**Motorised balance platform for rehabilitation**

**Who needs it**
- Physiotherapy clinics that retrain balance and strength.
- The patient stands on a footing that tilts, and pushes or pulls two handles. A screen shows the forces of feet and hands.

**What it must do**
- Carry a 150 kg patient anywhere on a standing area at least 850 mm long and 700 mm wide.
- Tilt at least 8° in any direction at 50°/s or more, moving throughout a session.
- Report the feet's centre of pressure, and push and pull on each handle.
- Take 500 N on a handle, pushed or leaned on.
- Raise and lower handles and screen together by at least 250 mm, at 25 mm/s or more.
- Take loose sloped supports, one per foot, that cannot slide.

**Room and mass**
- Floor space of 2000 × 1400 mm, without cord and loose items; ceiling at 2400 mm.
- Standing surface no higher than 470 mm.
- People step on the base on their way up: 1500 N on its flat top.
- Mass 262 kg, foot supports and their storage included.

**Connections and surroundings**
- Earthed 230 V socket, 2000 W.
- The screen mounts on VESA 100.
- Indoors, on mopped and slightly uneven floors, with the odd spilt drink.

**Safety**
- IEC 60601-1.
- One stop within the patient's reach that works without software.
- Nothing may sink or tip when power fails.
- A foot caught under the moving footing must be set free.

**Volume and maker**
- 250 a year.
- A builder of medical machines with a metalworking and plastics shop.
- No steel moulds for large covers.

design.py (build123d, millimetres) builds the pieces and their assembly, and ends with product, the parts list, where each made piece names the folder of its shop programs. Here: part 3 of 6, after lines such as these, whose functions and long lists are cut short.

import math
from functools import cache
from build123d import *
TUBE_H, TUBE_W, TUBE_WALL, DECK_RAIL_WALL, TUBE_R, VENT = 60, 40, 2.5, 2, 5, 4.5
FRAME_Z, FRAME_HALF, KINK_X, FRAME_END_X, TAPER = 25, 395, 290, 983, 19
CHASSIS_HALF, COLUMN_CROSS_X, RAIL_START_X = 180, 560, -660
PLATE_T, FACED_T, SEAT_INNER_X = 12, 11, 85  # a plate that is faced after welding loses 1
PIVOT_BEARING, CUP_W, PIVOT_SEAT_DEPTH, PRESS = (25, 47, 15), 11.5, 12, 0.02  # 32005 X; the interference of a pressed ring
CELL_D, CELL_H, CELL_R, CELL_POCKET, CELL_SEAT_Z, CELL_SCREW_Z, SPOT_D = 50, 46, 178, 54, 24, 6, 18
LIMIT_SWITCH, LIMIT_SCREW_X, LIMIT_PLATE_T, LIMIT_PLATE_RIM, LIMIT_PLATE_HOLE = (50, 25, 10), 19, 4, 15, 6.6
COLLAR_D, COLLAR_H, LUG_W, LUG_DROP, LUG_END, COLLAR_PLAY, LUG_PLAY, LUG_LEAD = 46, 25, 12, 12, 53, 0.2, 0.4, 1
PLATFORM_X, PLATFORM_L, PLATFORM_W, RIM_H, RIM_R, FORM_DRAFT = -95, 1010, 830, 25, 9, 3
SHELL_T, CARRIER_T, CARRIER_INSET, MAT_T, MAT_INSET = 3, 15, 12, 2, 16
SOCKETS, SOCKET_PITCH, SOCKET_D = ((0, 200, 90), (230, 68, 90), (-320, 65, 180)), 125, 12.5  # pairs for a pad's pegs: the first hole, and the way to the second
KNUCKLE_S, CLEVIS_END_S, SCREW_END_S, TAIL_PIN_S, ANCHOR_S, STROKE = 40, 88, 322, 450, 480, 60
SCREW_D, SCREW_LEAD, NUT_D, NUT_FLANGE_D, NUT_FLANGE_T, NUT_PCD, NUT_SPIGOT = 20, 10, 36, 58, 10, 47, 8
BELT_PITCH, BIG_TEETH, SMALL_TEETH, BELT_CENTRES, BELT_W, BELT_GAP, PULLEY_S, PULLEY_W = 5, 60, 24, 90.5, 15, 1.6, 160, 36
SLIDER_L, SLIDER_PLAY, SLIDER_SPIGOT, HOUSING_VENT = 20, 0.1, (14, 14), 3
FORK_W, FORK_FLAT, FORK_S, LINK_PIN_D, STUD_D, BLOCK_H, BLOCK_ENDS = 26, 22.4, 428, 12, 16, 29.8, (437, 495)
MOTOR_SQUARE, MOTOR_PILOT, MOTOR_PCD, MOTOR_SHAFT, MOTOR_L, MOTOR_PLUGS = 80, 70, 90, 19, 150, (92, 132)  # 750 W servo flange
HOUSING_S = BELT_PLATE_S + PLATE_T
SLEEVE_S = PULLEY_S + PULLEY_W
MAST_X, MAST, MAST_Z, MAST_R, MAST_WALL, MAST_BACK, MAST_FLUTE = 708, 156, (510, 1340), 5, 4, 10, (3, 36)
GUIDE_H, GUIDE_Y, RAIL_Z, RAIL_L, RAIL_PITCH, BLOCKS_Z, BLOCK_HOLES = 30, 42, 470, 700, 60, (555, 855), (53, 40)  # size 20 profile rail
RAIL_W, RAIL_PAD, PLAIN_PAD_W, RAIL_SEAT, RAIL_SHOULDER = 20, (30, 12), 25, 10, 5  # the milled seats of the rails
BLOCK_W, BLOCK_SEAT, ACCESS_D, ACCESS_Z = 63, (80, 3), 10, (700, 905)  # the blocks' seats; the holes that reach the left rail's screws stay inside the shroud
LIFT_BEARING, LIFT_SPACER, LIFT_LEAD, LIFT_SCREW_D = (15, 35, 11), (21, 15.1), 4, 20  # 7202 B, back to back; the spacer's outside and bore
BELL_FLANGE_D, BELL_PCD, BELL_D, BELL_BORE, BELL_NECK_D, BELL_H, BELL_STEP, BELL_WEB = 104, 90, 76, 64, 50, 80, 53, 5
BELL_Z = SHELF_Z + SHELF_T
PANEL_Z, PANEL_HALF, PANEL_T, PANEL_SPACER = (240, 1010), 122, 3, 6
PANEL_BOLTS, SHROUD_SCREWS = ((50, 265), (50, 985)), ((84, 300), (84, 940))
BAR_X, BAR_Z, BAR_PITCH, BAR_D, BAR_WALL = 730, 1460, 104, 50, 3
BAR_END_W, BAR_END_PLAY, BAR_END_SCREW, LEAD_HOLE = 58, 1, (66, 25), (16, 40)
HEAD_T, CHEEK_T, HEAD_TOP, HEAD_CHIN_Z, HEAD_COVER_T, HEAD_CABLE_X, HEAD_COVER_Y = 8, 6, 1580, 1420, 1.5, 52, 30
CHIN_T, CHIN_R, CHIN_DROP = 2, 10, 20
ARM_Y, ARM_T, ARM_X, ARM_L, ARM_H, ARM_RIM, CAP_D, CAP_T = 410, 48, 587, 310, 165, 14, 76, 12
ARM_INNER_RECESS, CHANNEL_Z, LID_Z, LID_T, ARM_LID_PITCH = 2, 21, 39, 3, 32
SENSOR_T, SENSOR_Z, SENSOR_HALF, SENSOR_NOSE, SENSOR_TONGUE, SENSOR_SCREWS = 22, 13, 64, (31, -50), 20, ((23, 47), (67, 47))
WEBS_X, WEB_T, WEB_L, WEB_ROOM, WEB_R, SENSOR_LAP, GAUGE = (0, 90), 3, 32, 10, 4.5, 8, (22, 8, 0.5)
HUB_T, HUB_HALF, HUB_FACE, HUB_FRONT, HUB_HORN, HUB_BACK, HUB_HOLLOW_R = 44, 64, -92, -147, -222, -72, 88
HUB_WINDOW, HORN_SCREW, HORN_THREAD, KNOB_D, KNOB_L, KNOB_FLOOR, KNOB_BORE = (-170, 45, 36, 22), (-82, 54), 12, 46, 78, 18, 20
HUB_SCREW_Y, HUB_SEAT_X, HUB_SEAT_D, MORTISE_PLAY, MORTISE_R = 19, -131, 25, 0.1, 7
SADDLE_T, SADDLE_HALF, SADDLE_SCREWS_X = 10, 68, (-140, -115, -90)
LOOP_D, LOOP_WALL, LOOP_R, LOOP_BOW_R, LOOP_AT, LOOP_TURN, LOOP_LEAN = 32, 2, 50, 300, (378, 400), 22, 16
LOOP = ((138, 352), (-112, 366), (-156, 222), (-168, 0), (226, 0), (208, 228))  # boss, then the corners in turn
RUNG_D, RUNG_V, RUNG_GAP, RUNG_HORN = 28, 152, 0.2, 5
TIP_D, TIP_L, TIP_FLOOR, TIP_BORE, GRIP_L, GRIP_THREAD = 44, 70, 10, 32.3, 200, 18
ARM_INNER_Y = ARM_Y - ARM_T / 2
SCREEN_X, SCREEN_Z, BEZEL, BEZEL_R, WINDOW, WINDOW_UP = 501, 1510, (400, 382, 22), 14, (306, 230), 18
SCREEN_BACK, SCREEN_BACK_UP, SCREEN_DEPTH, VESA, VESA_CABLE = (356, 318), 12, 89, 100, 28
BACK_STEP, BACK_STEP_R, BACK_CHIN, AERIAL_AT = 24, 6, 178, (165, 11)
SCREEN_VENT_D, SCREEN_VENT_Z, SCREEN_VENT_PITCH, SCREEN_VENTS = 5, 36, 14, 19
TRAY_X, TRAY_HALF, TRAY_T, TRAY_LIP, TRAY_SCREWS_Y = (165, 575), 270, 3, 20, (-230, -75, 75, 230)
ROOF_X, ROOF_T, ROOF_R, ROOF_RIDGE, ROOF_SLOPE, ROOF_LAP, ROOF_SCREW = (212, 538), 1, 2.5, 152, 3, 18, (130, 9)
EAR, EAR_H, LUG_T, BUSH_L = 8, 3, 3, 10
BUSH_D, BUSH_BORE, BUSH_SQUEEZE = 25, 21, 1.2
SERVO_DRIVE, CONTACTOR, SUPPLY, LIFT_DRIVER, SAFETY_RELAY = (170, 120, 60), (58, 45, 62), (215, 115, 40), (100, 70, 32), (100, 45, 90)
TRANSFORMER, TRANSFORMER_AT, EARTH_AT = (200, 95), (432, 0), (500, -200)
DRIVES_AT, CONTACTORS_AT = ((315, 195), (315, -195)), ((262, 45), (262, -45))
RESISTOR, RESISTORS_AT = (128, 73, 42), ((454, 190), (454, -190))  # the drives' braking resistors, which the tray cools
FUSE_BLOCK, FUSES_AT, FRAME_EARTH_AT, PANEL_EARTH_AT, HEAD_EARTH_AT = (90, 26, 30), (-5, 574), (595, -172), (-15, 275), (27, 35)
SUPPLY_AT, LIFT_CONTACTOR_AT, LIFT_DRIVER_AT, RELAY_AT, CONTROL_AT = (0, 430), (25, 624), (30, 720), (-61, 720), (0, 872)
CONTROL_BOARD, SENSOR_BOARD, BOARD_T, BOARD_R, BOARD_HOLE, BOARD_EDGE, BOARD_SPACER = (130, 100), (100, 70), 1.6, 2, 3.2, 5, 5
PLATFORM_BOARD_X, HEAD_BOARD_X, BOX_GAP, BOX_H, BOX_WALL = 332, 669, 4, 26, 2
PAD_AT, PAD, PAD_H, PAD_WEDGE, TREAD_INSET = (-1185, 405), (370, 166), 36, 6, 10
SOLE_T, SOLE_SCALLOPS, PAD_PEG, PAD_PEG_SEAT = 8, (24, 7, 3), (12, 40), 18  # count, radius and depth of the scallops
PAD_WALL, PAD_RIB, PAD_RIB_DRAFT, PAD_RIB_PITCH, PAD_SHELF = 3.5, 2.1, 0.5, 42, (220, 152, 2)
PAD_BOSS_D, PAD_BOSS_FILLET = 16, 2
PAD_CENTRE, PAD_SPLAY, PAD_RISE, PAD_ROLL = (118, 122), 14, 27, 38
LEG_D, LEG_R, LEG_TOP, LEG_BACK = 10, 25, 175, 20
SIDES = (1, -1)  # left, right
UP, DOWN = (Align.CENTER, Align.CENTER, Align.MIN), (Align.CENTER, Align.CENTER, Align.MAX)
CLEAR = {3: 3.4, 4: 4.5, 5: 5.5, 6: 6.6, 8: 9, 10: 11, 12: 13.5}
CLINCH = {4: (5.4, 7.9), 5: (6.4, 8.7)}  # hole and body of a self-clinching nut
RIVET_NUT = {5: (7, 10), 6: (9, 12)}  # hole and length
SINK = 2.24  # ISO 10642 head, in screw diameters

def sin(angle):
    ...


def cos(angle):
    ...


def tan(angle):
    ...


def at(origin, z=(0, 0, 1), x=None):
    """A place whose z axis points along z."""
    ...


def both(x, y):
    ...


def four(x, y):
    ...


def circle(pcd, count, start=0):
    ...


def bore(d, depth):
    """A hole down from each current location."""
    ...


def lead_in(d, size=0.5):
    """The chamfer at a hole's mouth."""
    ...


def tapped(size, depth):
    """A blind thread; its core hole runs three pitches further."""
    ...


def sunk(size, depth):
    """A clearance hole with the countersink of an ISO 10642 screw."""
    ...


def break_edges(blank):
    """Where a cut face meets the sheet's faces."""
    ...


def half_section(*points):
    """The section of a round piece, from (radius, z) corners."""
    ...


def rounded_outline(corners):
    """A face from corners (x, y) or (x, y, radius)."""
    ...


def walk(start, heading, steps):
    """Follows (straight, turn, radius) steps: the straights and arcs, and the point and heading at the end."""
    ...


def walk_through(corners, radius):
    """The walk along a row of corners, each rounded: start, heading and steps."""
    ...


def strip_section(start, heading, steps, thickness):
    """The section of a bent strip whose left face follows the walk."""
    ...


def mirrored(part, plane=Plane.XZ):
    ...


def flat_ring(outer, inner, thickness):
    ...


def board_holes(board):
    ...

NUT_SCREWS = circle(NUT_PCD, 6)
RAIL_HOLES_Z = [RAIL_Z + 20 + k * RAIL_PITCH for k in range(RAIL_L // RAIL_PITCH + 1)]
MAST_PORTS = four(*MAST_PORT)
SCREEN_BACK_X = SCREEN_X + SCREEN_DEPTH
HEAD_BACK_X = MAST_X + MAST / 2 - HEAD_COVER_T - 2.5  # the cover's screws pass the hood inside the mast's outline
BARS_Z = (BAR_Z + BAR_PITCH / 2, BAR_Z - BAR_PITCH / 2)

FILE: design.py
ARM_BARS = both(BAR_X - ARM_X, BAR_PITCH / 2)
BAR_END_SCREWS, LEAD_HOLES = both(BAR_X - ARM_X, BAR_END_SCREW[0]), both(BAR_X - ARM_X, LEAD_HOLE[1])
ARM_LID_SCREWS = [(BAR_X - ARM_X + side * ARM_LID_PITCH / 2, 0) for side in SIDES]
SENSOR_HOLES = [p for x, y in SENSOR_SCREWS for p in both(x, y)]


def make_head_plate():
    """Round the mast's axis."""
    back = HEAD_BACK_X - MAST_X
    with BuildPart() as plate:
        extrude(rounded_outline([(-MAST / 2, -MAST / 2, 2), (back, -MAST / 2, 2), (back, MAST / 2, 2), (-MAST / 2, MAST / 2, 2)]), HEAD_T)
        board = [(HEAD_BOARD_X - MAST_X + y, x) for x, y in board_holes(SENSOR_BOARD)]
        for points, d in ((MAST_PORTS, CLEAR[8]), ([(HEAD_CABLE_X, 0)], BUSH_D), (board, 3), ([HEAD_EARTH_AT], 5)):
            with Locations(*[(x, y, HEAD_T) for x, y in points]):
                bore(d, HEAD_T)
        with Locations(*[at((x, y, HEAD_T / 2), (1, 0, 0)) for x, y in both(back, HEAD_COVER_Y)]):
            tapped(4, 9)
    return plate.part


def make_head_cheek():
    """x as in the machine, y up."""
    foot, front = MAST_Z[1] + HEAD_T, SCREEN_BACK_X + HEAD_T
    with BuildPart() as cheek:
        with BuildSketch():
            add(rounded_outline([(MAST_X - MAST / 2, foot), (HEAD_BACK_X, foot), (HEAD_BACK_X, HEAD_TOP, 12), (front, HEAD_TOP), (front, HEAD_CHIN_Z),
                                 (MAST_X - MAST / 2, HEAD_CHIN_Z - CHIN_DROP, CHIN_R)]))
            with Locations(*[(BAR_X, z) for z in BARS_Z]):
                Circle(BAR_D / 2 + 0.2, mode=Mode.SUBTRACT)
        extrude(amount=CHEEK_T)
    return cheek.part


def chin_walk():
    """Along the cheeks' front edge, from the head plate up to the screen plate."""
    front = MAST_X - MAST / 2
    return walk_through([(front, MAST_Z[1] + HEAD_T), (front, HEAD_CHIN_Z - CHIN_DROP), (SCREEN_BACK_X + HEAD_T, HEAD_CHIN_Z)], CHIN_R)


def make_head_chin():
    """Welded between the cheeks; it shuts the head in front of the sensor board."""
    with BuildPart() as chin:
        extrude(Plane.XZ * strip_section(*chin_walk(), CHIN_T), MAST / 2 - CHEEK_T, both=True)
    return chin.part


def make_screen_plate():
    """Round the screen's centre, y up; its holes are VESA 100."""
    top, bottom = HEAD_TOP - SCREEN_Z, HEAD_CHIN_Z - SCREEN_Z
    with BuildPart() as plate:
        with BuildSketch():
            with Locations((0, (top + bottom) / 2)):
                RectangleRounded(MAST, top - bottom, 2)
        extrude(amount=HEAD_T)
        for points, d in ((four(VESA / 2, VESA / 2), CLEAR[4]), ([(0, -VESA / 2)], BUSH_D)):
            with Locations(*[(x, y, HEAD_T) for x, y in points]):
                bore(d, HEAD_T)
        with Locations(*[at((x, top, HEAD_T / 2), (0, 1, 0)) for x in (HEAD_COVER_Y, -HEAD_COVER_Y)]):
            tapped(4, 9)
    return plate.part


HEAD_COVER_R = 10 + HEAD_COVER_T
HEAD_COVER = ((HEAD_BACK_X + HEAD_COVER_T - HEAD_COVER_R - SCREEN_BACK_X, -90, HEAD_COVER_R), (HEAD_TOP + HEAD_COVER_T - HEAD_COVER_R - MAST_Z[1], 0, 0))
HEAD_COVER_SCREWS = [at((SCREEN_BACK_X + HEAD_T / 2, y, HEAD_TOP + HEAD_COVER_T)) for y in (HEAD_COVER_Y, -HEAD_COVER_Y)]
HEAD_COVER_SCREWS += [at((HEAD_BACK_X + HEAD_COVER_T, y, MAST_Z[1] + HEAD_T / 2), (1, 0, 0)) for y in (HEAD_COVER_Y, -HEAD_COVER_Y)]


def make_head_cover():
    with BuildPart() as cover:
        extrude(Plane.XZ * strip_section((SCREEN_BACK_X, HEAD_TOP + HEAD_COVER_T), 0, HEAD_COVER, HEAD_COVER_T), MAST / 2, both=True)
        break_edges(cover.part)
        with Locations(*HEAD_COVER_SCREWS):
            bore(CLEAR[4], HEAD_COVER_T)
    return cover.part


def make_crossbar():
    """Along z; the leads of the handle sensors leave it by the hole in its middle."""
    with BuildPart() as bar:
        Cylinder(BAR_D / 2, 2 * ARM_INNER_Y)
        Cylinder(BAR_D / 2 - BAR_WALL, 2 * ARM_INNER_Y, mode=Mode.SUBTRACT)
        with Locations(at((-BAR_D / 2, 0, 0), (-1, 0, 0))):
            bore(BUSH_D, BAR_D / 4)
    return bar.part


def bar_end_outline(play=0):
    with BuildSketch() as outline:
        with Locations((BAR_X - ARM_X, 0)):
            SlotCenterToCenter(BAR_PITCH, BAR_END_W + play, rotation=90)
    return outline.sketch


def make_bar_end():
    """In the arm's coordinates. It is welded across both bars, then faced and drilled; a sensor's plug passes its larger holes."""
    with BuildPart() as plate:
        extrude(bar_end_outline(), FACED_T)
        for points, d in ((BAR_END_SCREWS, 12), (LEAD_HOLES, LEAD_HOLE[0])):
            with Locations(*[(x, y, FACED_T) for x, y in points]):
                bore(d, FACED_T)
    return plate.part


def arm_outline(inset=0, caps=CAP_D):
    """Round the centre of the arm's front end, y up."""
    with BuildSketch() as outline:
        with Locations(((ARM_L - ARM_H) / 2, 0)):
            SlotOverall(ARM_L - 2 * inset, ARM_H - 2 * inset)
        if caps:
            with Locations(*ARM_BARS):
                Circle(caps / 2)
            fillet([v for v in outline.vertices() if any(abs(math.dist((v.X, v.Y), p) - caps / 2) < 0.01 for p in ARM_BARS)], 12)
    return outline.sketch


def sensor_pocket():
    """Open to the front."""
    front, back, half, nose = WEBS_X[0] - SENSOR_LAP - 2, WEBS_X[1] + SENSOR_LAP + 12, SENSOR_HALF + 2, SENSOR_NOSE[0] + 3
    side = [(HUB_FACE - 24, nose, 9), (front, nose, 6), (front, half, 8.5), (back, half, 16)]
    return rounded_outline([*[(x, -y, r) for x, y, r in side], *side[::-1]])


def sensor_seats():
    """The two lands that the sensor is screwed to; the rest of the pocket's floor lies 1 lower."""
    with BuildSketch() as seats:
        with Locations(*both(sum(WEBS_X) / 2, SENSOR_HALF + SENSOR_TONGUE / 2)):
            RectangleRounded(WEBS_X[1] - WEBS_X[0] - WEB_T - 2 * WEB_ROOM, 2 * (SENSOR_HALF - SENSOR_TONGUE / 2 - WEB_ROOM), 4)
    return seats.sketch


def sensor_relief():
    with BuildSketch() as relief:
        add(sensor_pocket())
        add(sensor_seats(), mode=Mode.SUBTRACT)
        fillet([v for v in relief.vertices() if abs(v.Y) > SENSOR_HALF and WEBS_X[0] + WEB_ROOM < v.X < WEBS_X[1] - WEB_ROOM], 8.5)
    return relief.sketch


def lead_channels():
    """From the sensor's pocket to the hole into each crossbar."""
    with BuildSketch() as channels:
        for x, y in LEAD_HOLES:
            SlotCenterPoint(((WEBS_X[1] + SENSOR_LAP + x) / 2, y), (x, y), LEAD_HOLE[0] + 2)
    return channels.sketch


def lid_recess():
    return arm_outline(ARM_RIM, CAP_D + 1)


def make_side_arm():
    """z runs outward; it is alike above and below, so one arm serves both sides. Two screws clamp it to the bars' end plate."""
    with BuildPart() as arm:
        extrude(arm_outline(), ARM_T)
        extrude(arm_outline(ARM_RIM, 0), ARM_INNER_RECESS, mode=Mode.SUBTRACT)
        extrude(bar_end_outline(BAR_END_PLAY), FACED_T, mode=Mode.SUBTRACT)
        for outline, z in ((lid_recess(), LID_Z), (sensor_pocket(), SENSOR_Z), (sensor_relief(), SENSOR_Z - 1), (lead_channels(), CHANNEL_Z)):
            extrude(Pos(0, 0, z) * outline, ARM_T, dir=(0, 0, 1), mode=Mode.SUBTRACT)
        with Locations(*[(x, y, LID_Z) for x, y in BAR_END_SCREWS]):
            bore(CLEAR[12], LID_Z)
            bore(CAP_HEAD[12] + 2, LID_Z - BAR_END_SCREW[1])
        with Locations(*[(x, y, CHANNEL_Z) for x, y in LEAD_HOLES]):
            bore(LEAD_HOLE[0], CHANNEL_Z)
        with Locations(*[(x, y, LID_Z) for x, y in ARM_LID_SCREWS]):
            tapped(4, 9)
        with Locations(*[at((x, y, ARM_INNER_RECESS), (0, 0, -1)) for x, y in SENSOR_HOLES]):
            sunk(10, SENSOR_Z)
    return arm.part


def sensor_outline():
    """A nose and a tongue along x, which four webs join to two feet."""
    front, back, (nose, neck), web_end = WEBS_X[0] - WEB_T / 2, WEBS_X[1] + WEB_T / 2, SENSOR_NOSE, SENSOR_TONGUE + WEB_L
    side = [(HUB_FACE, nose, 1), (neck, nose, 10), (neck + 20, SENSOR_TONGUE, 10), (front, SENSOR_TONGUE, WEB_R), (front, web_end, WEB_R),
            (WEBS_X[0] - SENSOR_LAP, web_end, 1), (WEBS_X[0] - SENSOR_LAP, SENSOR_HALF, 7), (WEBS_X[1] + SENSOR_LAP, SENSOR_HALF, 7),
            (WEBS_X[1] + SENSOR_LAP, web_end, 1), (back, web_end, WEB_R), (back, SENSOR_TONGUE, WEB_R), (WEBS_X[1] + SENSOR_LAP, SENSOR_TONGUE, 1)]
    left, right, foot = front + WEB_T, back - WEB_T, SENSOR_TONGUE + WEB_ROOM
    window = [(left, SENSOR_TONGUE), (right, SENSOR_TONGUE), (right, web_end), (right - WEB_ROOM, web_end), (right - WEB_ROOM, foot), (left + WEB_ROOM, foot),
              (left + WEB_ROOM, web_end), (left, web_end)]
    with BuildSketch() as outline:
        add(rounded_outline([*[(x, -y, r) for x, y, r in side], *side[::-1]]))
        for sense in SIDES:
            add(rounded_outline([(x, sense * y, WEB_R) for x, y in window][::sense]), mode=Mode.SUBTRACT)
    return outline.sketch


def make_handle_sensor():
    """In the arm's coordinates. Push and pull bend its webs, to 60 MPa at 500 N, above and below alike.

    The handle's moment bends the upper and the lower web opposite ways, so both rear webs have a gauge, and their sum is the push alone.
    """
    with BuildPart() as cell:
        extrude(Pos(0, 0, SENSOR_Z) * sensor_outline(), SENSOR_T, dir=(0, 0, 1))
        with Locations(*[(x, y, SENSOR_Z + SENSOR_T) for x, y in SENSOR_HOLES]):
            bore(10, SENSOR_T)
        with Locations(*[at((x, y, SENSOR_Z + SENSOR_T / 2), (-1, 0, 0)) for x, y in both(HUB_FACE, HUB_SCREW_Y)]):
            tapped(12, 26)
    return cell.part


def make_arm_lid():
    with BuildPart() as lid:
        extrude(arm_outline(ARM_RIM + 0.5, CAP_D), LID_T)
        with Locations(*[(x, y, LID_T) for x, y in ARM_LID_SCREWS]):
            sunk(4, LID_T)
    return lid.part


CAP_RECESS_D, CAP_RECESS = 48, 3


def cap_profile():
    """The rim from the foot up, then the recess from its mouth down."""
    r, recess = CAP_D / 2, CAP_RECESS_D / 2
    return [(r, 0), (r, CAP_T - 2), (r - 2, CAP_T), (recess + 1, CAP_T), (recess, CAP_T - 1), (recess, CAP_T - CAP_RECESS)]


def make_end_cap():
    with BuildPart() as cap:
        revolve(half_section((0, 0), *cap_profile(), (0, CAP_T - CAP_RECESS)), Axis.Z)
    return cap.part


def hub_outline():
    """In the arm's coordinates: two horns for the saddles, a strut over the knob, and a hollow round the arm."""
    strut = KNOB_D / 2 + 1
    with BuildSketch() as outline:
        add(rounded_outline([(HUB_BACK, -HUB_HALF), (HUB_BACK, HUB_HALF), (HUB_HORN, HUB_HALF), (HUB_HORN, HUB_HALF - 8), (HUB_HORN + 18, strut, 6),
                             (HUB_FRONT, strut, 8.5), (HUB_FRONT, 12 - HUB_HALF, 24), (HUB_HORN, 4 - HUB_HALF), (HUB_HORN, -HUB_HALF)]))
        Circle(HUB_HOLLOW_R, mode=Mode.SUBTRACT)
        with Locations(HUB_WINDOW[:2]):
            SlotOverall(*HUB_WINDOW[2:], mode=Mode.SUBTRACT)
    return outline.sketch


def mortise():
    """Takes the sensor's nose."""
    with BuildSketch() as outline:
        RectangleRounded(2 * (SENSOR_NOSE[0] + MORTISE_R), SENSOR_T + MORTISE_PLAY, MORTISE_R)
    return outline.sketch


HORN_SCREWS = [at((x, y, side * HUB_T / 2), (0, 0, side)) for side in SIDES for x, y in both(*HORN_SCREW)]


def make_hub():
    """Two M12 of class 10.9, at 50 kN each on washers and bare metal, hold it to the sensor; the joint opens at 1650 N on a handle's tip."""
    with BuildPart() as hub:
        extrude(hub_outline(), HUB_T / 2, both=True)
        extrude(Plane.YZ.offset(HUB_FACE) * mortise(), HUB_BACK - HUB_FACE, mode=Mode.SUBTRACT)
        with Locations(*[at((x, y, 0), (-1, 0, 0)) for x, y in both(HUB_HORN, HUB_SCREW_Y)]):
            bore(HUB_SEAT_D, HUB_SEAT_X - HUB_HORN)
            bore(CLEAR[12], HUB_FACE - HUB_HORN)
        with Locations(at((HUB_FRONT, 0, 0), (-1, 0, 0))):
            tapped(6, 14)
        with Locations(*[at((x, side * HUB_HALF, 0), (0, side, 0)) for x in SADDLE_SCREWS_X for side in (1, -1)]):
            tapped(8, 17)
        with Locations(*HORN_SCREWS):
            tapped(6, HORN_THREAD)
    return hub.part


def knob_profile():
    r = KNOB_D / 2
    return [(r - 8, 0), (r, 8), (r, KNOB_L - 6), (r - 6, KNOB_L)]


def make_hub_knob():
    """It covers the hub's two screws."""
    with BuildPart() as knob:
        revolve(half_section((0, 0), *knob_profile(), (0, KNOB_L)), Axis.Z)
        with Locations((0, 0, KNOB_L)):
            bore(KNOB_BORE, KNOB_L - KNOB_FLOOR)
            bore(CLEAR[6], KNOB_L)
    return knob.part


def make_saddle():
    """In plan, for the left handle, from the arm's front centre; a loop is welded along its slanted end."""
    tube = Pos(LOOP_AT[0] - ARM_X, LOOP_AT[1] - ARM_Y) * Rot(0, 0, LOOP_TURN)
    ends = [(*tuple((tube * Pos(x, y)).position)[:2], 5) for x, y in ((12, SADDLE_HALF), (-12, SADDLE_HALF), (-12, -SADDLE_HALF), (12, -SADDLE_HALF))]
    with BuildPart() as saddle:
        with BuildSketch():
            add(rounded_outline([*ends, (HUB_BACK, -HUB_T / 2, 5), (HUB_BACK, HUB_T / 2, 5)]))
            with Locations(*[(x, 0) for x in SADDLE_SCREWS_X]):
                Circle(CLEAR[8] / 2, mode=Mode.SUBTRACT)
        extrude(amount=SADDLE_T)
    return saddle.part


def loop_walk():
    """The loop's centre line, from the boss round to the boss: start, heading and steps."""
    corners = [Vector(*p) for p in (*LOOP, LOOP[0])]
    legs = [b - a for a, b in zip(corners, corners[1:])]
    headings = [math.degrees(math.atan2(leg.Y, leg.X)) for leg in legs]
    turns = [(b - a) % 360 for a, b in zip(headings, headings[1:])] + [0]
    radii = [LOOP_R if turn > 45 else LOOP_BOW_R for turn in turns]
    cuts = [radius * tan(turn / 2) for turn, radius in zip(turns, radii)]
    return LOOP[0], headings[0], [(leg.length - before - after, turn, radius) for leg, before, after, turn, radius in zip(legs, [0] + cuts, cuts, turns, radii)]


TIP_WAY = Vector(sin(LOOP_TURN), cos(LOOP_TURN) * sin(LOOP_LEAN), cos(LOOP_TURN) * cos(LOOP_LEAN))  # toward the user, in the loop's coordinates
LOOP_SHORT = 19  # each end stops so far short of the boss's centre before it is notched


def loop_blank():
    start, heading, steps = loop_walk()
    steps[0], steps[-1] = (steps[0][0] - LOOP_SHORT, *steps[0][1:]), (steps[-1][0] - LOOP_SHORT, 0, 0)
    return (start[0] + LOOP_SHORT * cos(heading), start[1] + LOOP_SHORT * sin(heading)), heading, steps


@cache
def make_loop_a():
    """Upper right and lower left: x runs outward along its base, y away from the hub, z toward the user."""
    path = Wire(walk(*loop_blank())[0])
    with BuildPart() as loop:
        with BuildSketch(Plane(path @ 0, x_dir=(0, 0, 1), z_dir=path % 0)):
            Circle(LOOP_D / 2)
            Circle(LOOP_D / 2 - LOOP_WALL, mode=Mode.SUBTRACT)
        sweep(path=path)
        with Locations(at((*LOOP[0], 0), TIP_WAY)):
            Cylinder(TIP_D / 2 + 0.1, 2 * TIP_L, mode=Mode.SUBTRACT)
    return loop.part


def make_loop_b():
    return mirrored(make_loop_a(), Plane.XY)


def rung_ends():
    """Where the rung's line meets each side of the loop, and that side's slant from upright."""
    ends = []
    for foot, knee in ((LOOP[3], LOOP[2]), (LOOP[4], LOOP[5])):
        slope = (knee[0] - foot[0]) / knee[1]
        ends.append((foot[0] + RUNG_V * slope, math.degrees(math.atan(slope))))
    return ends


def make_rung():
    """Along x, notched to the two sides of the loop."""
    (inner, _), (outer, _) = rung_ends()
    short = LOOP_D / 2 - RUNG_HORN
    with BuildPart() as rung:
        with BuildSketch(Plane.YZ.offset(inner + short)):
            Circle(RUNG_D / 2)
            Circle(RUNG_D / 2 - LOOP_WALL, mode=Mode.SUBTRACT)
        extrude(amount=outer - inner - 2 * short)
        with Locations(*[at((x, 0, 0), (sin(slant), cos(slant), 0)) for x, slant in rung_ends()]):
            Cylinder(LOOP_D / 2 + RUNG_GAP, 2 * RUNG_D, mode=Mode.SUBTRACT)
    return rung.part


def tip_profile():
    r = TIP_D / 2
    return [(r - 4, -TIP_L / 2), (r, 4 - TIP_L / 2), (r, TIP_L / 2 - 2), (r - 2, TIP_L / 2)]


def make_tip_boss():
    """Closes a loop, and is the socket for a grip."""
    with BuildPart() as boss:
        revolve(half_section((0, -TIP_L / 2), *tip_profile(), (0, TIP_L / 2)), Axis.Z)
        with Locations((0, 0, TIP_L / 2)):
            bore(TIP_BORE, TIP_L - TIP_FLOOR)
            lead_in(TIP_BORE)
        with Locations(at((0, 0, -TIP_L / 2), (0, 0, -1))):
            sunk(8, TIP_FLOOR)
    return boss.part


GRIP_END_R = 12


def make_grip():
    with BuildPart() as grip:
        Cylinder(LOOP_D / 2, GRIP_L, align=UP)
        fillet(grip.edges().group_by(Axis.Z)[-1], GRIP_END_R)
        chamfer(grip.edges().group_by(Axis.Z)[0], 1)
        with Locations(at((0, 0, 0), (0, 0, -1))):
            tapped(8, GRIP_THREAD)
    return grip.part


# ======================================================================== screen
def bezel_body(inset, past=0):
    """From the rim at z = 0 to the front, y up."""
    side = inset - past * tan(FORM_DRAFT)
    with BuildPart() as body:
        with BuildSketch(Plane.XY.offset(-past)):
            RectangleRounded(BEZEL[0] - 2 * side, BEZEL[1] - 2 * side, BEZEL_R - side)
        extrude(amount=BEZEL[2] - inset + past, taper=FORM_DRAFT)
        fillet(body.edges().group_by(Axis.Z)[-1], 7 - inset)
    return body.part


def screen_window():
    with BuildSketch() as window:
        with Locations((0, WINDOW_UP)):
            RectangleRounded(*WINDOW, 4)
    return window.sketch


def make_bezel():
    with BuildPart() as bezel:
        add(bezel_body(0))
        add(bezel_body(SHELL_T, 1), mode=Mode.SUBTRACT)
        extrude(screen_window(), 2 * BEZEL[2], mode=Mode.SUBTRACT)
    return bezel.part


BACK_DEPTH = SCREEN_DEPTH - BEZEL[2]
BACK_RIM = (BEZEL[0] / 2 - 1, BEZEL[1] / 2 - 1)

AERIAL_WAY = Vector(0, cos(FORM_DRAFT), sin(FORM_DRAFT))
AERIAL_FOOT = Vector(-AERIAL_AT[0], BACK_RIM[1] - AERIAL_AT[1] * tan(FORM_DRAFT), AERIAL_AT[1])


def screen_back_body(inset, past=0):
    """From the rim at z = 0 to the back, y up: a shallow tray, and on it a narrower box whose underside slopes."""
    side, rise = inset - past * tan(FORM_DRAFT), BACK_DEPTH - BACK_STEP
    back = (SCREEN_BACK[0] / 2, SCREEN_BACK[1] / 2 + SCREEN_BACK_UP, SCREEN_BACK[1] / 2 - SCREEN_BACK_UP)
    foot = (back[0] + rise * tan(FORM_DRAFT), back[1] + rise * tan(FORM_DRAFT), BACK_CHIN)
    with BuildPart() as body:
        with BuildSketch(Plane.XY.offset(-past)):
            RectangleRounded(2 * (BACK_RIM[0] - side), 2 * (BACK_RIM[1] - side), BEZEL_R - side)
        extrude(amount=BACK_STEP - inset + past, taper=FORM_DRAFT)
        fillet(body.edges().group_by(Axis.Z)[-1], BACK_STEP_R - inset)
        with BuildPart() as box:
            for z in (-inset, rise - inset):
                half, top, bottom = (a + (b - a) * z / rise - inset * math.hypot(1, (b - a) / rise) for a, b in zip(foot, back))
                with BuildSketch(Plane.XY.offset(BACK_STEP + z)):
                    with Locations((0, (top - bottom) / 2)):
                        Rectangle(2 * half, top + bottom)
            loft(ruled=True)
            fillet([e for e in box.edges() if e.bounding_box().max.Z > BACK_STEP + 1], BEZEL_R - inset)
    return body.part


def screen_vents():
    """A row up each side of the box."""
    half = SCREEN_BACK[0] / 2 + (BACK_DEPTH - SCREEN_VENT_Z) * tan(FORM_DRAFT)
    return [at((side * half, SCREEN_BACK_UP + (k - (SCREEN_VENTS - 1) / 2) * SCREEN_VENT_PITCH, SCREEN_VENT_Z), (side * cos(FORM_DRAFT), 0, sin(FORM_DRAFT)))
            for side in SIDES for k in range(SCREEN_VENTS)]


def make_screen_back():
    with BuildPart() as back:
        add(screen_back_body(0))
        add(screen_back_body(SHELL_T, 1), mode=Mode.SUBTRACT)
        for points, d in ((four(VESA / 2, VESA / 2), CLEAR[4]), ([(0, -VESA / 2)], VESA_CABLE)):
            with Locations(*[(x, y, BACK_DEPTH) for x, y in points]):
                bore(d, SHELL_T)
        for places, d in (([at(AERIAL_FOOT, AERIAL_WAY)], CLEAR[6]), (screen_vents(), SCREEN_VENT_D)):
            with Locations(*places):
                bore(d, SHELL_T + 0.5)
    return back.part


# ======================================================================== trays and boards
def ear_points(size, centre, along_x=True):
    reach = size[0] / 2 + EAR
    return [(centre[0] + side * reach * along_x, centre[1] + side * reach * (not along_x)) for side in (1, -1)]


TRAY_SCREWS = [(x, y) for x in (CHASSIS_HALF, COLUMN_CROSS_X) for y in TRAY_SCREWS_Y]
LIMIT_PLATE_SCREWS = both(CHASSIS_HALF, TRAY_SCREWS_Y[2])
TRAY_EARS = [p for size, places in ((SERVO_DRIVE, DRIVES_AT), (CONTACTOR, CONTACTORS_AT)) for centre in places for p in ear_points(size, centre)]
TRAY_EARS += [p for centre in RESISTORS_AT for p in ear_points(RESISTOR, centre, False)]
PANEL_EARS = [p for size, centre in ((SUPPLY, SUPPLY_AT), (LIFT_DRIVER, LIFT_DRIVER_AT), (SAFETY_RELAY, RELAY_AT)) for p in ear_points(size, centre, False)]
PANEL_EARS += ear_points(FUSE_BLOCK, FUSES_AT) + ear_points(CONTACTOR, LIFT_CONTACTOR_AT)
TRAY_LIP_X = (CHASSIS_HALF + TUBE_W / 2 + 6, COLUMN_CROSS_X - TUBE_W / 2 - 6)
TRANSFORMER_SCREWS = [(TRANSFORMER_AT[0] + x, TRANSFORMER_AT[1] + y) for x, y in four(82, 82)]
LIP_OUTSIDE, ROOF_FOOT = TRAY_HALF + 3 * TRAY_T, FRAME_Z + TRAY_T + TRAY_LIP - ROOF_LAP
ROOF_SCREWS = [at((sum(ROOF_X) / 2 + x, side * LIP_OUTSIDE, ROOF_FOOT + ROOF_SCREW[1]), (0, side, 0)) for side in SIDES for x in (-ROOF_SCREW[0], ROOF_SCREW[0])]


def tray_outline():
    """The flat floor."""
    with BuildSketch() as outline:
        with Locations((sum(TRAY_X) / 2, 0)):
            RectangleRounded(TRAY_X[1] - TRAY_X[0], 2 * TRAY_HALF, 4)
    return outline.sketch


def make_tray():
    """Screwed under the two cross tubes; its lips stand up between them."""
    with BuildPart() as tray:
        extrude(tray_outline(), TRAY_T)
        lip = strip_section((TRAY_HALF, TRAY_T), 0, [(TRAY_T, 90, TRAY_T), (TRAY_LIP, 0, 0)], TRAY_T)
        lips = extrude(Plane.YZ.offset(TRAY_LIP_X[0]) * lip, TRAY_LIP_X[1] - TRAY_LIP_X[0], dir=(1, 0, 0))
        mirror(lips, about=Plane.XZ)
        break_edges(tray.part)
        for points, d in ((TRAY_SCREWS + [EARTH_AT], CLEAR[5]), (TRANSFORMER_SCREWS, CLINCH[5][0]), (TRAY_EARS, CLINCH[4][0])):
            with Locations(*[(x, y, TRAY_T) for x, y in points]):
                bore(d, TRAY_T)
        with Locations(*[Pos(0, 0, TRAY_T - FRAME_Z) * place for place in ROOF_SCREWS]):
            bore(CLINCH[4][0], TRAY_T)
    return tray.part


def roof_walk():
    """The roof's outer face: up one wall, over the ridge and down the other."""
    wall = LIP_OUTSIDE + ROOF_T
    eaves = ROOF_RIDGE - wall * tan(ROOF_SLOPE)
    return walk_through([(-wall, ROOF_FOOT), (-wall, eaves), (0, ROOF_RIDGE), (wall, eaves), (wall, ROOF_FOOT)], ROOF_R)


def make_drip_roof():
    """x across the machine. It sheds what comes through the deck outside the tray's lips; its ends are open for the cables and the fan's air."""
    with BuildPart() as roof:
        extrude(Plane.XZ * strip_section(*roof_walk(), ROOF_T), (ROOF_X[1] - ROOF_X[0]) / 2, both=True)
        break_edges(roof.part)
        with Locations(*[at((x, y, ROOF_FOOT + ROOF_SCREW[1]), (x, 0, 0)) for x, y in four(LIP_OUTSIDE + ROOF_T, ROOF_SCREW[0])]):
            bore(CLEAR[4], ROOF_T)
    return roof.part


LIMIT_SCREWS = [(side * LIMIT_SCREW_X, 0) for side in SIDES]


def make_limit_plate():
    """Reaches from two of the tray's screws to below the shaft; its wide holes let the limit switch be centred under the dome."""
    rim, (x, y), front = LIMIT_PLATE_RIM, LIMIT_PLATE_SCREWS[0], -LIMIT_SWITCH[0] / 2 - 5
    half = [(front, rim, 6), (0, rim, 30), (x - rim, y + rim, 10), (x + rim, y + rim, 6)]
    with BuildPart() as plate:
        extrude(rounded_outline([*[(a, -b, r) for a, b, r in half], *half[::-1]]), LIMIT_PLATE_T)
        for points, d in ((LIMIT_PLATE_SCREWS, LIMIT_PLATE_HOLE), (LIMIT_SCREWS, 3)):
            with Locations(*[(a, b, LIMIT_PLATE_T) for a, b in points]):
                bore(d, LIMIT_PLATE_T)
    return plate.part


def left_and_right(points):
    return [(side * y, z) for side in SIDES for y, z in points]


def make_control_panel():
    """x across the machine, y up."""
    board = [(CONTROL_AT[0] + x, CONTROL_AT[1] + y) for x, y in board_holes(CONTROL_BOARD)]
    with BuildPart() as panel:
        with BuildSketch():
            with Locations((0, sum(PANEL_Z) / 2)):
                RectangleRounded(2 * PANEL_HALF, PANEL_Z[1] - PANEL_Z[0], 6)
        extrude(amount=PANEL_T)
        for points, d in ((left_and_right(PANEL_BOLTS) + [PANEL_EARTH_AT], CLEAR[5]), (left_and_right(SHROUD_SCREWS), CLINCH[5][0]), (PANEL_EARS, CLINCH[4][0]),
                          (board, 3)):
            with Locations(*[(x, y, PANEL_T) for x, y in points]):
                bore(d, PANEL_T)
    return panel.part


def bare_board(size):
    with BuildPart() as board:
        with BuildSketch():
            RectangleRounded(*size, BOARD_R)
            with Locations(*board_holes(size)):
                Circle(BOARD_HOLE / 2, mode=Mode.SUBTRACT)
        extrude(amount=BOARD_T)
    return board.part


def make_control_board():
    return bare_board(CONTROL_BOARD)


def make_sensor_board():
    return bare_board(SENSOR_BOARD)


# ======================================================================== foot pads
PAD_TOP = Plane((0, 0, PAD_H), x_dir=(cos(PAD_WEDGE), 0, -sin(PAD_WEDGE)), z_dir=(sin(PAD_WEDGE), 0, cos(PAD_WEDGE)))


def pad_body(inset, past=0):
    """An oval wedge, thick at the heel (-x), standing on z = 0."""
    with BuildPart() as body:
        for z in (-past, 2 * PAD_H):
            with BuildSketch(Plane.XY.offset(z)):
                Ellipse(*(size / 2 - inset - z * tan(FORM_DRAFT) for size in PAD))
        loft(ruled=True)
        split(bisect_by=PAD_TOP.offset(-inset), keep=Keep.BOTTOM)
        fillet(body.faces().sort_by(Axis.Z)[-1].edges(), 6 - inset)
    return body.part


PAD_PEGS, PAD_RIB_H = both(0, SOCKET_PITCH / 2), 2 * PAD_H - 16


def pad_room():
    """The hollow under the top wall, into which the pegs' bosses are blended."""
    with BuildPart() as room:
        add(pad_body(PAD_WALL, 1))
        with Locations(*[(x, y, -1) for x, y in PAD_PEGS]):
            Cone(PAD_BOSS_D / 2, PAD_BOSS_D / 2 + PAD_RIB_H * tan(PAD_RIB_DRAFT), PAD_RIB_H, rotation=(0, 0, 90), align=UP, mode=Mode.SUBTRACT)
        fillet(room.faces().filter_by(PAD_TOP.offset(-PAD_WALL))[0].inner_wires().edges(), PAD_BOSS_FILLET)
    return room.part


def pad_ribs():
    """They narrow from the top wall down to the sole."""
    with BuildPart() as ribs:
        for plane, count, length in ((Plane.XZ, 7, PAD[1]), (Plane.YZ, 2, PAD[0])):
            with BuildSketch(plane):
                with Locations((0, PAD_RIB_H)), GridLocations(PAD_RIB_PITCH, 0, count, 1):
                    Trapezoid(PAD_RIB, PAD_RIB_H, 90 - PAD_RIB_DRAFT, rotation=180, align=(Align.CENTER, Align.MIN))
            extrude(amount=length / 2, both=True)
        add(pad_body(1), mode=Mode.INTERSECT)
    return ribs.part


@cache
def make_pad_shell():
    """Moulded, with ribs that lead a foot's load down to the sole."""
    with BuildPart() as shell:
        add(pad_body(0))
        add(pad_room(), mode=Mode.SUBTRACT)
        add(pad_ribs())
        with Locations(*PAD_PEGS):
            for r, depth in ((PAD_PEG[0] / 2 + 0.05, PAD_PEG_SEAT), (PAD_PEG[0] / 2 - 0.75, PAD_H - PAD_WALL)):
                Cone(r + depth * tan(PAD_RIB_DRAFT), r, depth, align=UP, mode=Mode.SUBTRACT)
    return shell.part


def make_pad_tread():
    with BuildPart() as tread:
        with BuildSketch():
            Ellipse(PAD[0] / 2 - TREAD_INSET, PAD[1] / 2 - TREAD_INSET)
        extrude(amount=MAT_T)
    return tread.part


def make_pad_sole():
    count, radius, depth = SOLE_SCALLOPS
    with BuildPart() as sole:
        with BuildSketch():
            rim = Ellipse(PAD[0] / 2 + depth, PAD[1] / 2 + depth).edge()
            with Locations(*[rim @ t + (rim % t).cross(Vector(0, 0, 1)) * (radius - depth) for t in ((k + 0.5) / count for k in range(count))]):
                Circle(radius, mode=Mode.SUBTRACT)
            with Locations(*PAD_PEGS):
                Circle(SOCKET_D / 2, mode=Mode.SUBTRACT)
        extrude(amount=SOLE_T)
    return sole.part


def make_pad_shelf():
    """A pad lies on it, with its pegs in the holes."""
    with BuildPart() as shelf:
        with BuildSketch():
            Ellipse(PAD_SHELF[0] / 2, PAD_SHELF[1] / 2)
            with Locations(*PAD_PEGS):
                Circle(SOCKET_D / 2, mode=Mode.SUBTRACT)
        extrude(amount=PAD_SHELF[2])
    return shelf.part


def pad_place(side):
    """The base of one pad: its toe points up and inward, and its tread faces outward."""
    return Pos(PAD_AT[0] + side * PAD_CENTRE[0], PAD_AT[1], PAD_CENTRE[1]) * Rot(0, 0, 90 + side * PAD_SPLAY) * Rot(0, -PAD_RISE, 0) * Rot(side * PAD_ROLL, 0, 0)


def leg_place(side):
    """The upright plane of a leg, at the point where its rod lies under the pad's centre."""
    under = (pad_place(side) * Pos(0, 0, -SOLE_T - PAD_SHELF[2] - LEG_D / 2)).position
    return Pos(under) * Rot(0, 0, 90 + side * PAD_SPLAY) * Rot(90, 0, 0)


def leg_walk():
    """From the front foot up under the pad, and down to the back foot."""
    height = leg_place(1).position.Z
    front = (height - LEG_D / 2 * cos(PAD_RISE)) / sin(PAD_RISE)
    start, turn = (-front * cos(PAD_RISE), -front * sin(PAD_RISE)), -(PAD_RISE + 90 + LEG_BACK)
    _, knee, _ = walk(start, PAD_RISE, [(front + LEG_TOP, turn, LEG_R)])
    return start, PAD_RISE, [(front + LEG_TOP, turn, LEG_R), ((knee.Y + height - LEG_D / 2 * sin(LEG_BACK)) / cos(LEG_BACK), 0, 0)]


def make_pad_leg():
    path = Wire(walk(*leg_walk())[0])
    with BuildPart() as leg:
        with BuildSketch(Plane(path @ 0, x_dir=(0, 0, 1), z_dir=path % 0)):
            Circle(LEG_D / 2)
        sweep(path=path)
    return leg.part


PAD_BRIDGE, PAD_BRIDGE_ALONG = (40, 5), 140
PAD_BRIDGE_AT = (leg_place(1) * Rot(0, 0, PAD_RISE) * Pos(PAD_BRIDGE_ALONG, 0, 0)).position


def make_pad_bridge():
    """Ties the two legs; its ends slant as they do."""
    half, slant = PAD_BRIDGE_AT.X - PAD_AT[0] - LEG_D / 2 / cos(PAD_SPLAY) - 0.1, PAD_BRIDGE[0] / 2 * tan(PAD_SPLAY) * cos(PAD_RISE)
    with BuildPart() as bridge:
        extrude(rounded_outline([(-half - slant, -PAD_BRIDGE[0] / 2), (half + slant, -PAD_BRIDGE[0] / 2), (half - slant, PAD_BRIDGE[0] / 2),
                                 (slant - half, PAD_BRIDGE[0] / 2)]), PAD_BRIDGE[1])
    return bridge.part


# ======================================================================== standard parts
CAP_HEAD = {3: 5.5, 4: 7, 5: 8.5, 6: 10, 8: 13, 10: 16, 12: 18}
RACE_D, CUP_RACE = {15: 21.4, 35: 48}, (19, 22)
BUTTON_HEAD = {4: (7.6, 2.2), 5: (9.5, 2.75), 6: (10.5, 3.3), 8: (14, 4.4)}


def hex_socket(across, top, depth):
    with BuildSketch(Plane.XY.offset(top)) as socket:
        RegularPolygon(across / 2, 6, major_radius=False)
    extrude(socket.sketch, -depth, mode=Mode.SUBTRACT)


def shank(size, length):
    return [(0, -length), (size / 2 - 0.4, -length), (size / 2, 0.4 - length)]


@cache
def cap_screw(size, length):
    r = CAP_HEAD[size] / 2
    with BuildPart() as screw:
        revolve(half_section(*shank(size, length), (size / 2, 0), (r, 0), (r, 0.9 * size), (r - 0.1 * size, size), (0, size)), Axis.Z)
        hex_socket(0.8 * size, size, 0.55 * size)
    return screw.part


@cache
def button_screw(size, length):
    r, h = BUTTON_HEAD[size][0] / 2, BUTTON_HEAD[size][1]
    with BuildPart() as screw:
        revolve(half_section(*shank(size, length), (size / 2, 0), (r, 0), (r, 0.15 * h), (0.8 * r, 0.6 * h), (0.42 * r, h), (0, h)), Axis.Z)
        hex_socket(0.6 * size, h, 0.6 * h)
    return screw.part


@cache
def sunk_screw(size, length):
    with BuildPart() as screw:
        revolve(half_section(*shank(size, length), (size / 2, (1 - SINK) * size / 2), (SINK * size / 2, 0), (0, 0)), Axis.Z)
        hex_socket(0.62 * size, 0, 0.44 * size)
    return screw.part


def round_part(*points):
    with BuildPart() as piece:
        revolve(half_section(*points), Axis.Z)
    return piece.part


def set_screw(size, length):
    return round_part(*shank(size, length), (size / 2, 0), (0, 0))


def dowel(d, length):
    return round_part((0, 0), (0.4 * d, 0), (d / 2, 0.1 * d), (d / 2, length - 0.1 * d), (0.4 * d, length), (0, length))


def hex_nut(size, across, height):
    with BuildPart() as nut:
        with BuildSketch():
            RegularPolygon(across / 2, 6, major_radius=False)
            Circle(size / 2, mode=Mode.SUBTRACT)
        extrude(amount=height)
    return nut.part


def insert_nut(size, across, height, collar):
    """ISO 7040, with its nylon ring in the collar."""
    with BuildPart() as nut:
        add(hex_nut(size, across, height))
        revolve(half_section((size / 2, height), (0.47 * across, height), (0.4 * across, height + collar), (size / 2, height + collar)), Axis.Z)
    return nut.part


def clinch_nut(size):
    """Its shank is pressed into a sheet whose face is z = 0."""
    shank_r, body_r = (d / 2 for d in CLINCH[size])
    return round_part((size / 2, -0.9), (shank_r, -0.9), (shank_r, 0), (body_r, 0), (body_r, 2), (size / 2, 2))


def rivet_nut(size):
    """Flush with the wall at z = 0; the bulge that setting raises behind the wall is left out"""
    r, length = RIVET_NUT[size][0] / 2, RIVET_NUT[size][1]
    return round_part((size / 2, -length), (r, -length), (r, 0), (size / 2 + 0.4, 0), (size / 2 + 0.4, size + 1 - length), (size / 2, size + 1 - length))


def shoulder_screw(d, length, size, thread):
    """ISO 7379; its shoulder is f9."""
    r = d / 2 - 0.02
    with BuildPart() as screw:
        revolve(half_section(*shank(size, length + thread), (size / 2, -length), (r, -length), (r, 0), (0.75 * d, 0), (0.75 * d, 0.7 * d), (0, 0.7 * d)), Axis.Z)
        hex_socket(d / 2, 0.7 * d, 0.4 * d)
    return screw.part


def inner_ring(bearing):
    return flat_ring(RACE_D[bearing[0]], bearing[0], bearing[2])


def outer_ring(bearing):
    """With the balls and seals."""
    return flat_ring(bearing[1], RACE_D[bearing[0]] + 0.06, bearing[2])


def taper_cone():
    """With its rollers; its back face is the upper one."""
    bore_r, width = PIVOT_BEARING[0] / 2, PIVOT_BEARING[2]
    return round_part((bore_r, 0), (CUP_RACE[0] - 2, 0), (CUP_RACE[0] - 0.03, 1), (CUP_RACE[1] - 0.03, CUP_W), (CUP_RACE[1] - 4, width), (bore_r, width))


def taper_cup():
    r = PIVOT_BEARING[1] / 2
    return round_part((CUP_RACE[0], 0), (r, 0), (r, CUP_W), (CUP_RACE[1], CUP_W), (CUP_RACE[0], 1))


def wrapped_bush(size):
    """As pressed in; its shaft takes the clearance."""
    return flat_ring(size[1], size[0], size[2])


def diamond_pin(d, length, shank_length):
    """Its shank is n6, for a reamed hole. Above it the pin is relieved along x, so that it only clocks."""
    with BuildPart() as pin:
        add(dowel(d, length))
        with Locations((0, 0, 0.1 * d)):
            Cylinder((d + 0.02) / 2, shank_length - 0.1 * d, align=UP)
        with BuildSketch(Plane.XY.offset(shank_length)):
            Circle(d)
            Polygon((0.35 * d, 0), (0, 0.7 * d), (-0.35 * d, 0), (0, -0.7 * d), align=None, mode=Mode.SUBTRACT)
        extrude(amount=length, mode=Mode.SUBTRACT)
    return pin.part


def lock_nut(size, outer, face, height):
    """A slotted KM nut, which bears on the inner ring only."""
    with BuildPart() as nut:
        revolve(half_section((size / 2, 0), (face / 2, 0), (outer / 2, 2), (outer / 2, height), (size / 2, height)), Axis.Z)
        with PolarLocations(outer / 2, 4):
            Box(4, 4, 3 * height, mode=Mode.SUBTRACT)
    return nut.part


# ======================================================================== bought units
FOOT_STEM, FOOT_NUT_H = (15, 80), 8
TAIL_SHOULDER, KNUCKLE_SHOULDER, ANCHOR_SHOULDER, CLEVIS_W = 45, 25, 50, 24
KEY, KEY_S, PULLEY_HUB = (6, 25), 193, (34, 12)
PULLEY_SCREW_S = SLEEVE_S + PULLEY_HUB[1] / 2


def make_foot():
    with BuildPart() as foot:
        revolve(half_section((0, 0), (40, 0), (40, 5), (14, 9), (8, 9), (8, FOOT_STEM[1]), (0, FOOT_STEM[1])), Axis.Z)
        with Locations((0, 0, 9)):
            add(hex_nut(16, 24, FOOT_STEM[0] - 9))
    return foot.part


def make_load_cell():
    with BuildPart() as cell:
        r = CELL_D / 2
        revolve(half_section((0, 0), (r - 1, 0), (r, 1), (r, CELL_H - 4), (r - 5, CELL_H - 2), (r - 5, CELL_H), (0, CELL_H)), Axis.Z)
        with Locations((0, 0, CELL_H), at((0, 0, 0), (0, 0, -1))):
            bore(10, 20)
    return cell.part


def make_ball_screw():
    """One end is turned down to M12 for the clevis, the other to a tapped spigot for the slider."""
    r, spigot, tail = SCREW_D / 2, SLIDER_SPIGOT[0] / 2 - 0.02, SCREW_END_S + SLIDER_SPIGOT[1] - 0.2
    with BuildPart() as screw:
        revolve(half_section((0, CLEVIS_END_S - 20), (6, CLEVIS_END_S - 20), (6, CLEVIS_END_S), (r, CLEVIS_END_S), (r, SCREW_END_S), (spigot, SCREW_END_S),
                             (spigot, tail - 0.5), (spigot - 0.5, tail), (0, tail)), Axis.Z)
        with Locations((0, 0, tail)):
            bore(6, 14)
    return screw.part


def make_ball_nut():
    bore_r, flange, end = SCREW_D / 2 + 0.03, PULLEY_S - NUT_FLANGE_T, SLEEVE_S + NUT_SPIGOT
    with BuildPart() as nut:
        revolve(half_section((bore_r, flange), (NUT_FLANGE_D / 2, flange), (NUT_FLANGE_D / 2, PULLEY_S), (NUT_D / 2 - 0.02, PULLEY_S), (NUT_D / 2 - 0.02, end),
                             (bore_r, end)), Axis.Z)
        with Locations(*[(x, y, PULLEY_S) for x, y in NUT_SCREWS]):
            bore(CLEAR[6], NUT_FLANGE_T)
    return nut.part


def pulley_radius(teeth):
    """Over the teeth of a 5M pulley."""
    return teeth * BELT_PITCH / 2 / math.pi - 0.57


def make_nut_pulley():
    """It has no flanges, so that the slack belts slip over it."""
    with BuildPart() as wheel:
        with Locations((0, 0, SLEEVE_S)):
            Cylinder(pulley_radius(BIG_TEETH), PULLEY_W, align=DOWN)
            bore(NUT_D, PULLEY_W)
            with Locations(*NUT_SCREWS):
                bore(CLEAR[6], PULLEY_W)
    return wheel.part


def make_motor_pulley():
    """Its set screw lies in the hub, clear of the belts."""
    r, inner, start, end, hub = pulley_radius(SMALL_TEETH), MOTOR_SHAFT / 2, PULLEY_S, SLEEVE_S, PULLEY_HUB[0] / 2
    with BuildPart() as wheel:
        revolve(half_section((inner, start), (r + 3.4, start), (r + 3.4, start + 1.5), (r, start + 1.5), (r, end - 1.5), (r + 3.4, end - 1.5), (r + 3.4, end),
                             (hub, end), (hub, end + PULLEY_HUB[1]), (inner, end + PULLEY_HUB[1])), Axis.Z)
        with Locations((0, 0, KEY_S)):
            Box(MOTOR_SHAFT / 2 + 2.8, KEY[0], 2 * PULLEY_W, align=(Align.MIN, Align.CENTER, Align.CENTER), mode=Mode.SUBTRACT)
        with Locations(at((hub, 0, PULLEY_SCREW_S), (1, 0, 0))):
            bore(5, 10)
    return wheel.part


def make_key():
    with BuildPart() as key:
        Box(KEY[0], KEY[0], KEY[1])
    return key.part


def make_belt():
    def round_both(extra):
        big, small = pulley_radius(BIG_TEETH) + extra, pulley_radius(SMALL_TEETH) + extra
        turn = 90 - math.degrees(math.asin((big - small) / BELT_CENTRES))
        a, b = (big * cos(turn), big * sin(turn)), (BELT_CENTRES + small * cos(turn), small * sin(turn))
        with BuildSketch() as face:
            with BuildLine():
                ThreePointArc(a, (-big, 0), (a[0], -a[1]))
                Line((a[0], -a[1]), (b[0], -b[1]))
                ThreePointArc((b[0], -b[1]), (BELT_CENTRES + small, 0), b)
                Line(b, a)
            make_face()
        return face.sketch

    with BuildPart() as belt:
        extrude(round_both(1.7), BELT_W / 2, both=True)
        extrude(round_both(0), BELT_W, both=True, mode=Mode.SUBTRACT)
    return belt.part


MOTOR_PLUG_H, MOTOR_FLANGE_T = 64, 8


def make_servo_case():
    """From its flange back along z, with the power and encoder plugs on +y."""
    with BuildPart() as case:
        with BuildSketch():
            RectangleRounded(MOTOR_SQUARE, MOTOR_SQUARE, 5)
        extrude(amount=MOTOR_L - 36)
        with Locations(*[(x, y, MOTOR_FLANGE_T) for x, y in four(MOTOR_SQUARE / 2, MOTOR_SQUARE / 2)]):
            Box(34, 34, MOTOR_L, align=UP, mode=Mode.SUBTRACT)
        Cylinder(MOTOR_SQUARE / 2 - 5, MOTOR_L, align=UP)
        Cylinder(MOTOR_PILOT / 2 - 0.02, 3, align=DOWN)
        with Locations(*[at((0, 0, z), (0, 1, 0)) for z in MOTOR_PLUGS]):
            Box(28, 28, MOTOR_PLUG_H - 16, align=UP)
            Cylinder(11, MOTOR_PLUG_H, align=UP)
        with Locations(*[(x, y, MOTOR_FLANGE_T) for x, y in circle(MOTOR_PCD, 4, 45)]):
            bore(CLEAR[6], MOTOR_FLANGE_T)
        with Locations((0, 0, 100)):
            bore(MOTOR_SHAFT + 0.1, 110)
    return case.part


def make_servo_shaft():
    with BuildPart() as shaft:
        with Locations((0, 0, -41)):
            Cylinder(MOTOR_SHAFT / 2, 140, align=UP)
        with Locations((MOTOR_SHAFT / 2 - 0.5, 0, KEY_S - HOUSING_S)):
            Box(KEY[0], KEY[0], KEY[1], mode=Mode.SUBTRACT)
    return shaft.part


def make_clevis():
    """DIN 71752 G12 x 24, about its pin; the pin lies along x."""
    end = CLEVIS_END_S - KNUCKLE_S
    with BuildPart() as clevis:
        with BuildSketch(Plane.YZ):
            Circle(CLEVIS_W / 2)
            Rectangle(CLEVIS_W, end - 16, align=(Align.CENTER, Align.MIN))
            Circle(LINK_PIN_D / 2, mode=Mode.SUBTRACT)
        extrude(amount=CLEVIS_W / 2, both=True)
        with Locations((0, 0, end)):
            Cylinder(10, 16, align=DOWN)
            bore(12, end - 20)
        Box(LUG_W, 2 * CLEVIS_W, 2 * CLEVIS_W, mode=Mode.SUBTRACT)
    return clevis.part


def rail_section(gap):
    """A size 20 profile rail; it stands on x = 0 and rises toward -x."""
    with BuildSketch() as section:
        with Locations((1 if gap else 0, 0)):
            Rectangle(17.5 + gap + (1 if gap else 0), RAIL_W + 2 * gap, align=(Align.MAX, Align.CENTER))
        with Locations(*both(-9.5, RAIL_W / 2 + gap)):
            Rectangle(5 - 2 * gap, 5, mode=Mode.SUBTRACT)
    return section.sketch


def make_guide_rail():
    with BuildPart() as rail:
        extrude(rail_section(0), RAIL_L)
        with Locations(*[at((-17.5, 0, z - RAIL_Z), (-1, 0, 0)) for z in RAIL_HOLES_Z]):
            bore(6, 17.5)
            bore(9.5, 8.5)
    return rail.part


def make_guide_block():
    with BuildPart() as block:
        with Locations((-GUIDE_H, 0, 0)):
            Box(GUIDE_H - 4.6, 43, 77, align=(Align.MIN, Align.CENTER, Align.CENTER))
            Box(9, BLOCK_W, 52, align=(Align.MIN, Align.CENTER, Align.CENTER))
        extrude(rail_section(0.03), 50, both=True, mode=Mode.SUBTRACT)
        with Locations(*[at((9 - GUIDE_H, y, z), (1, 0, 0)) for y, z in four(BLOCK_HOLES[0] / 2, BLOCK_HOLES[1] / 2)]):
            bore(CLEAR[5], 9)
    return block.part


LIFT_BEARINGS_Z = (BELL_Z + BELL_H - LIFT_BEARING[2], BELL_Z + BELL_H - 2 * LIFT_BEARING[2] - BELL_WEB)
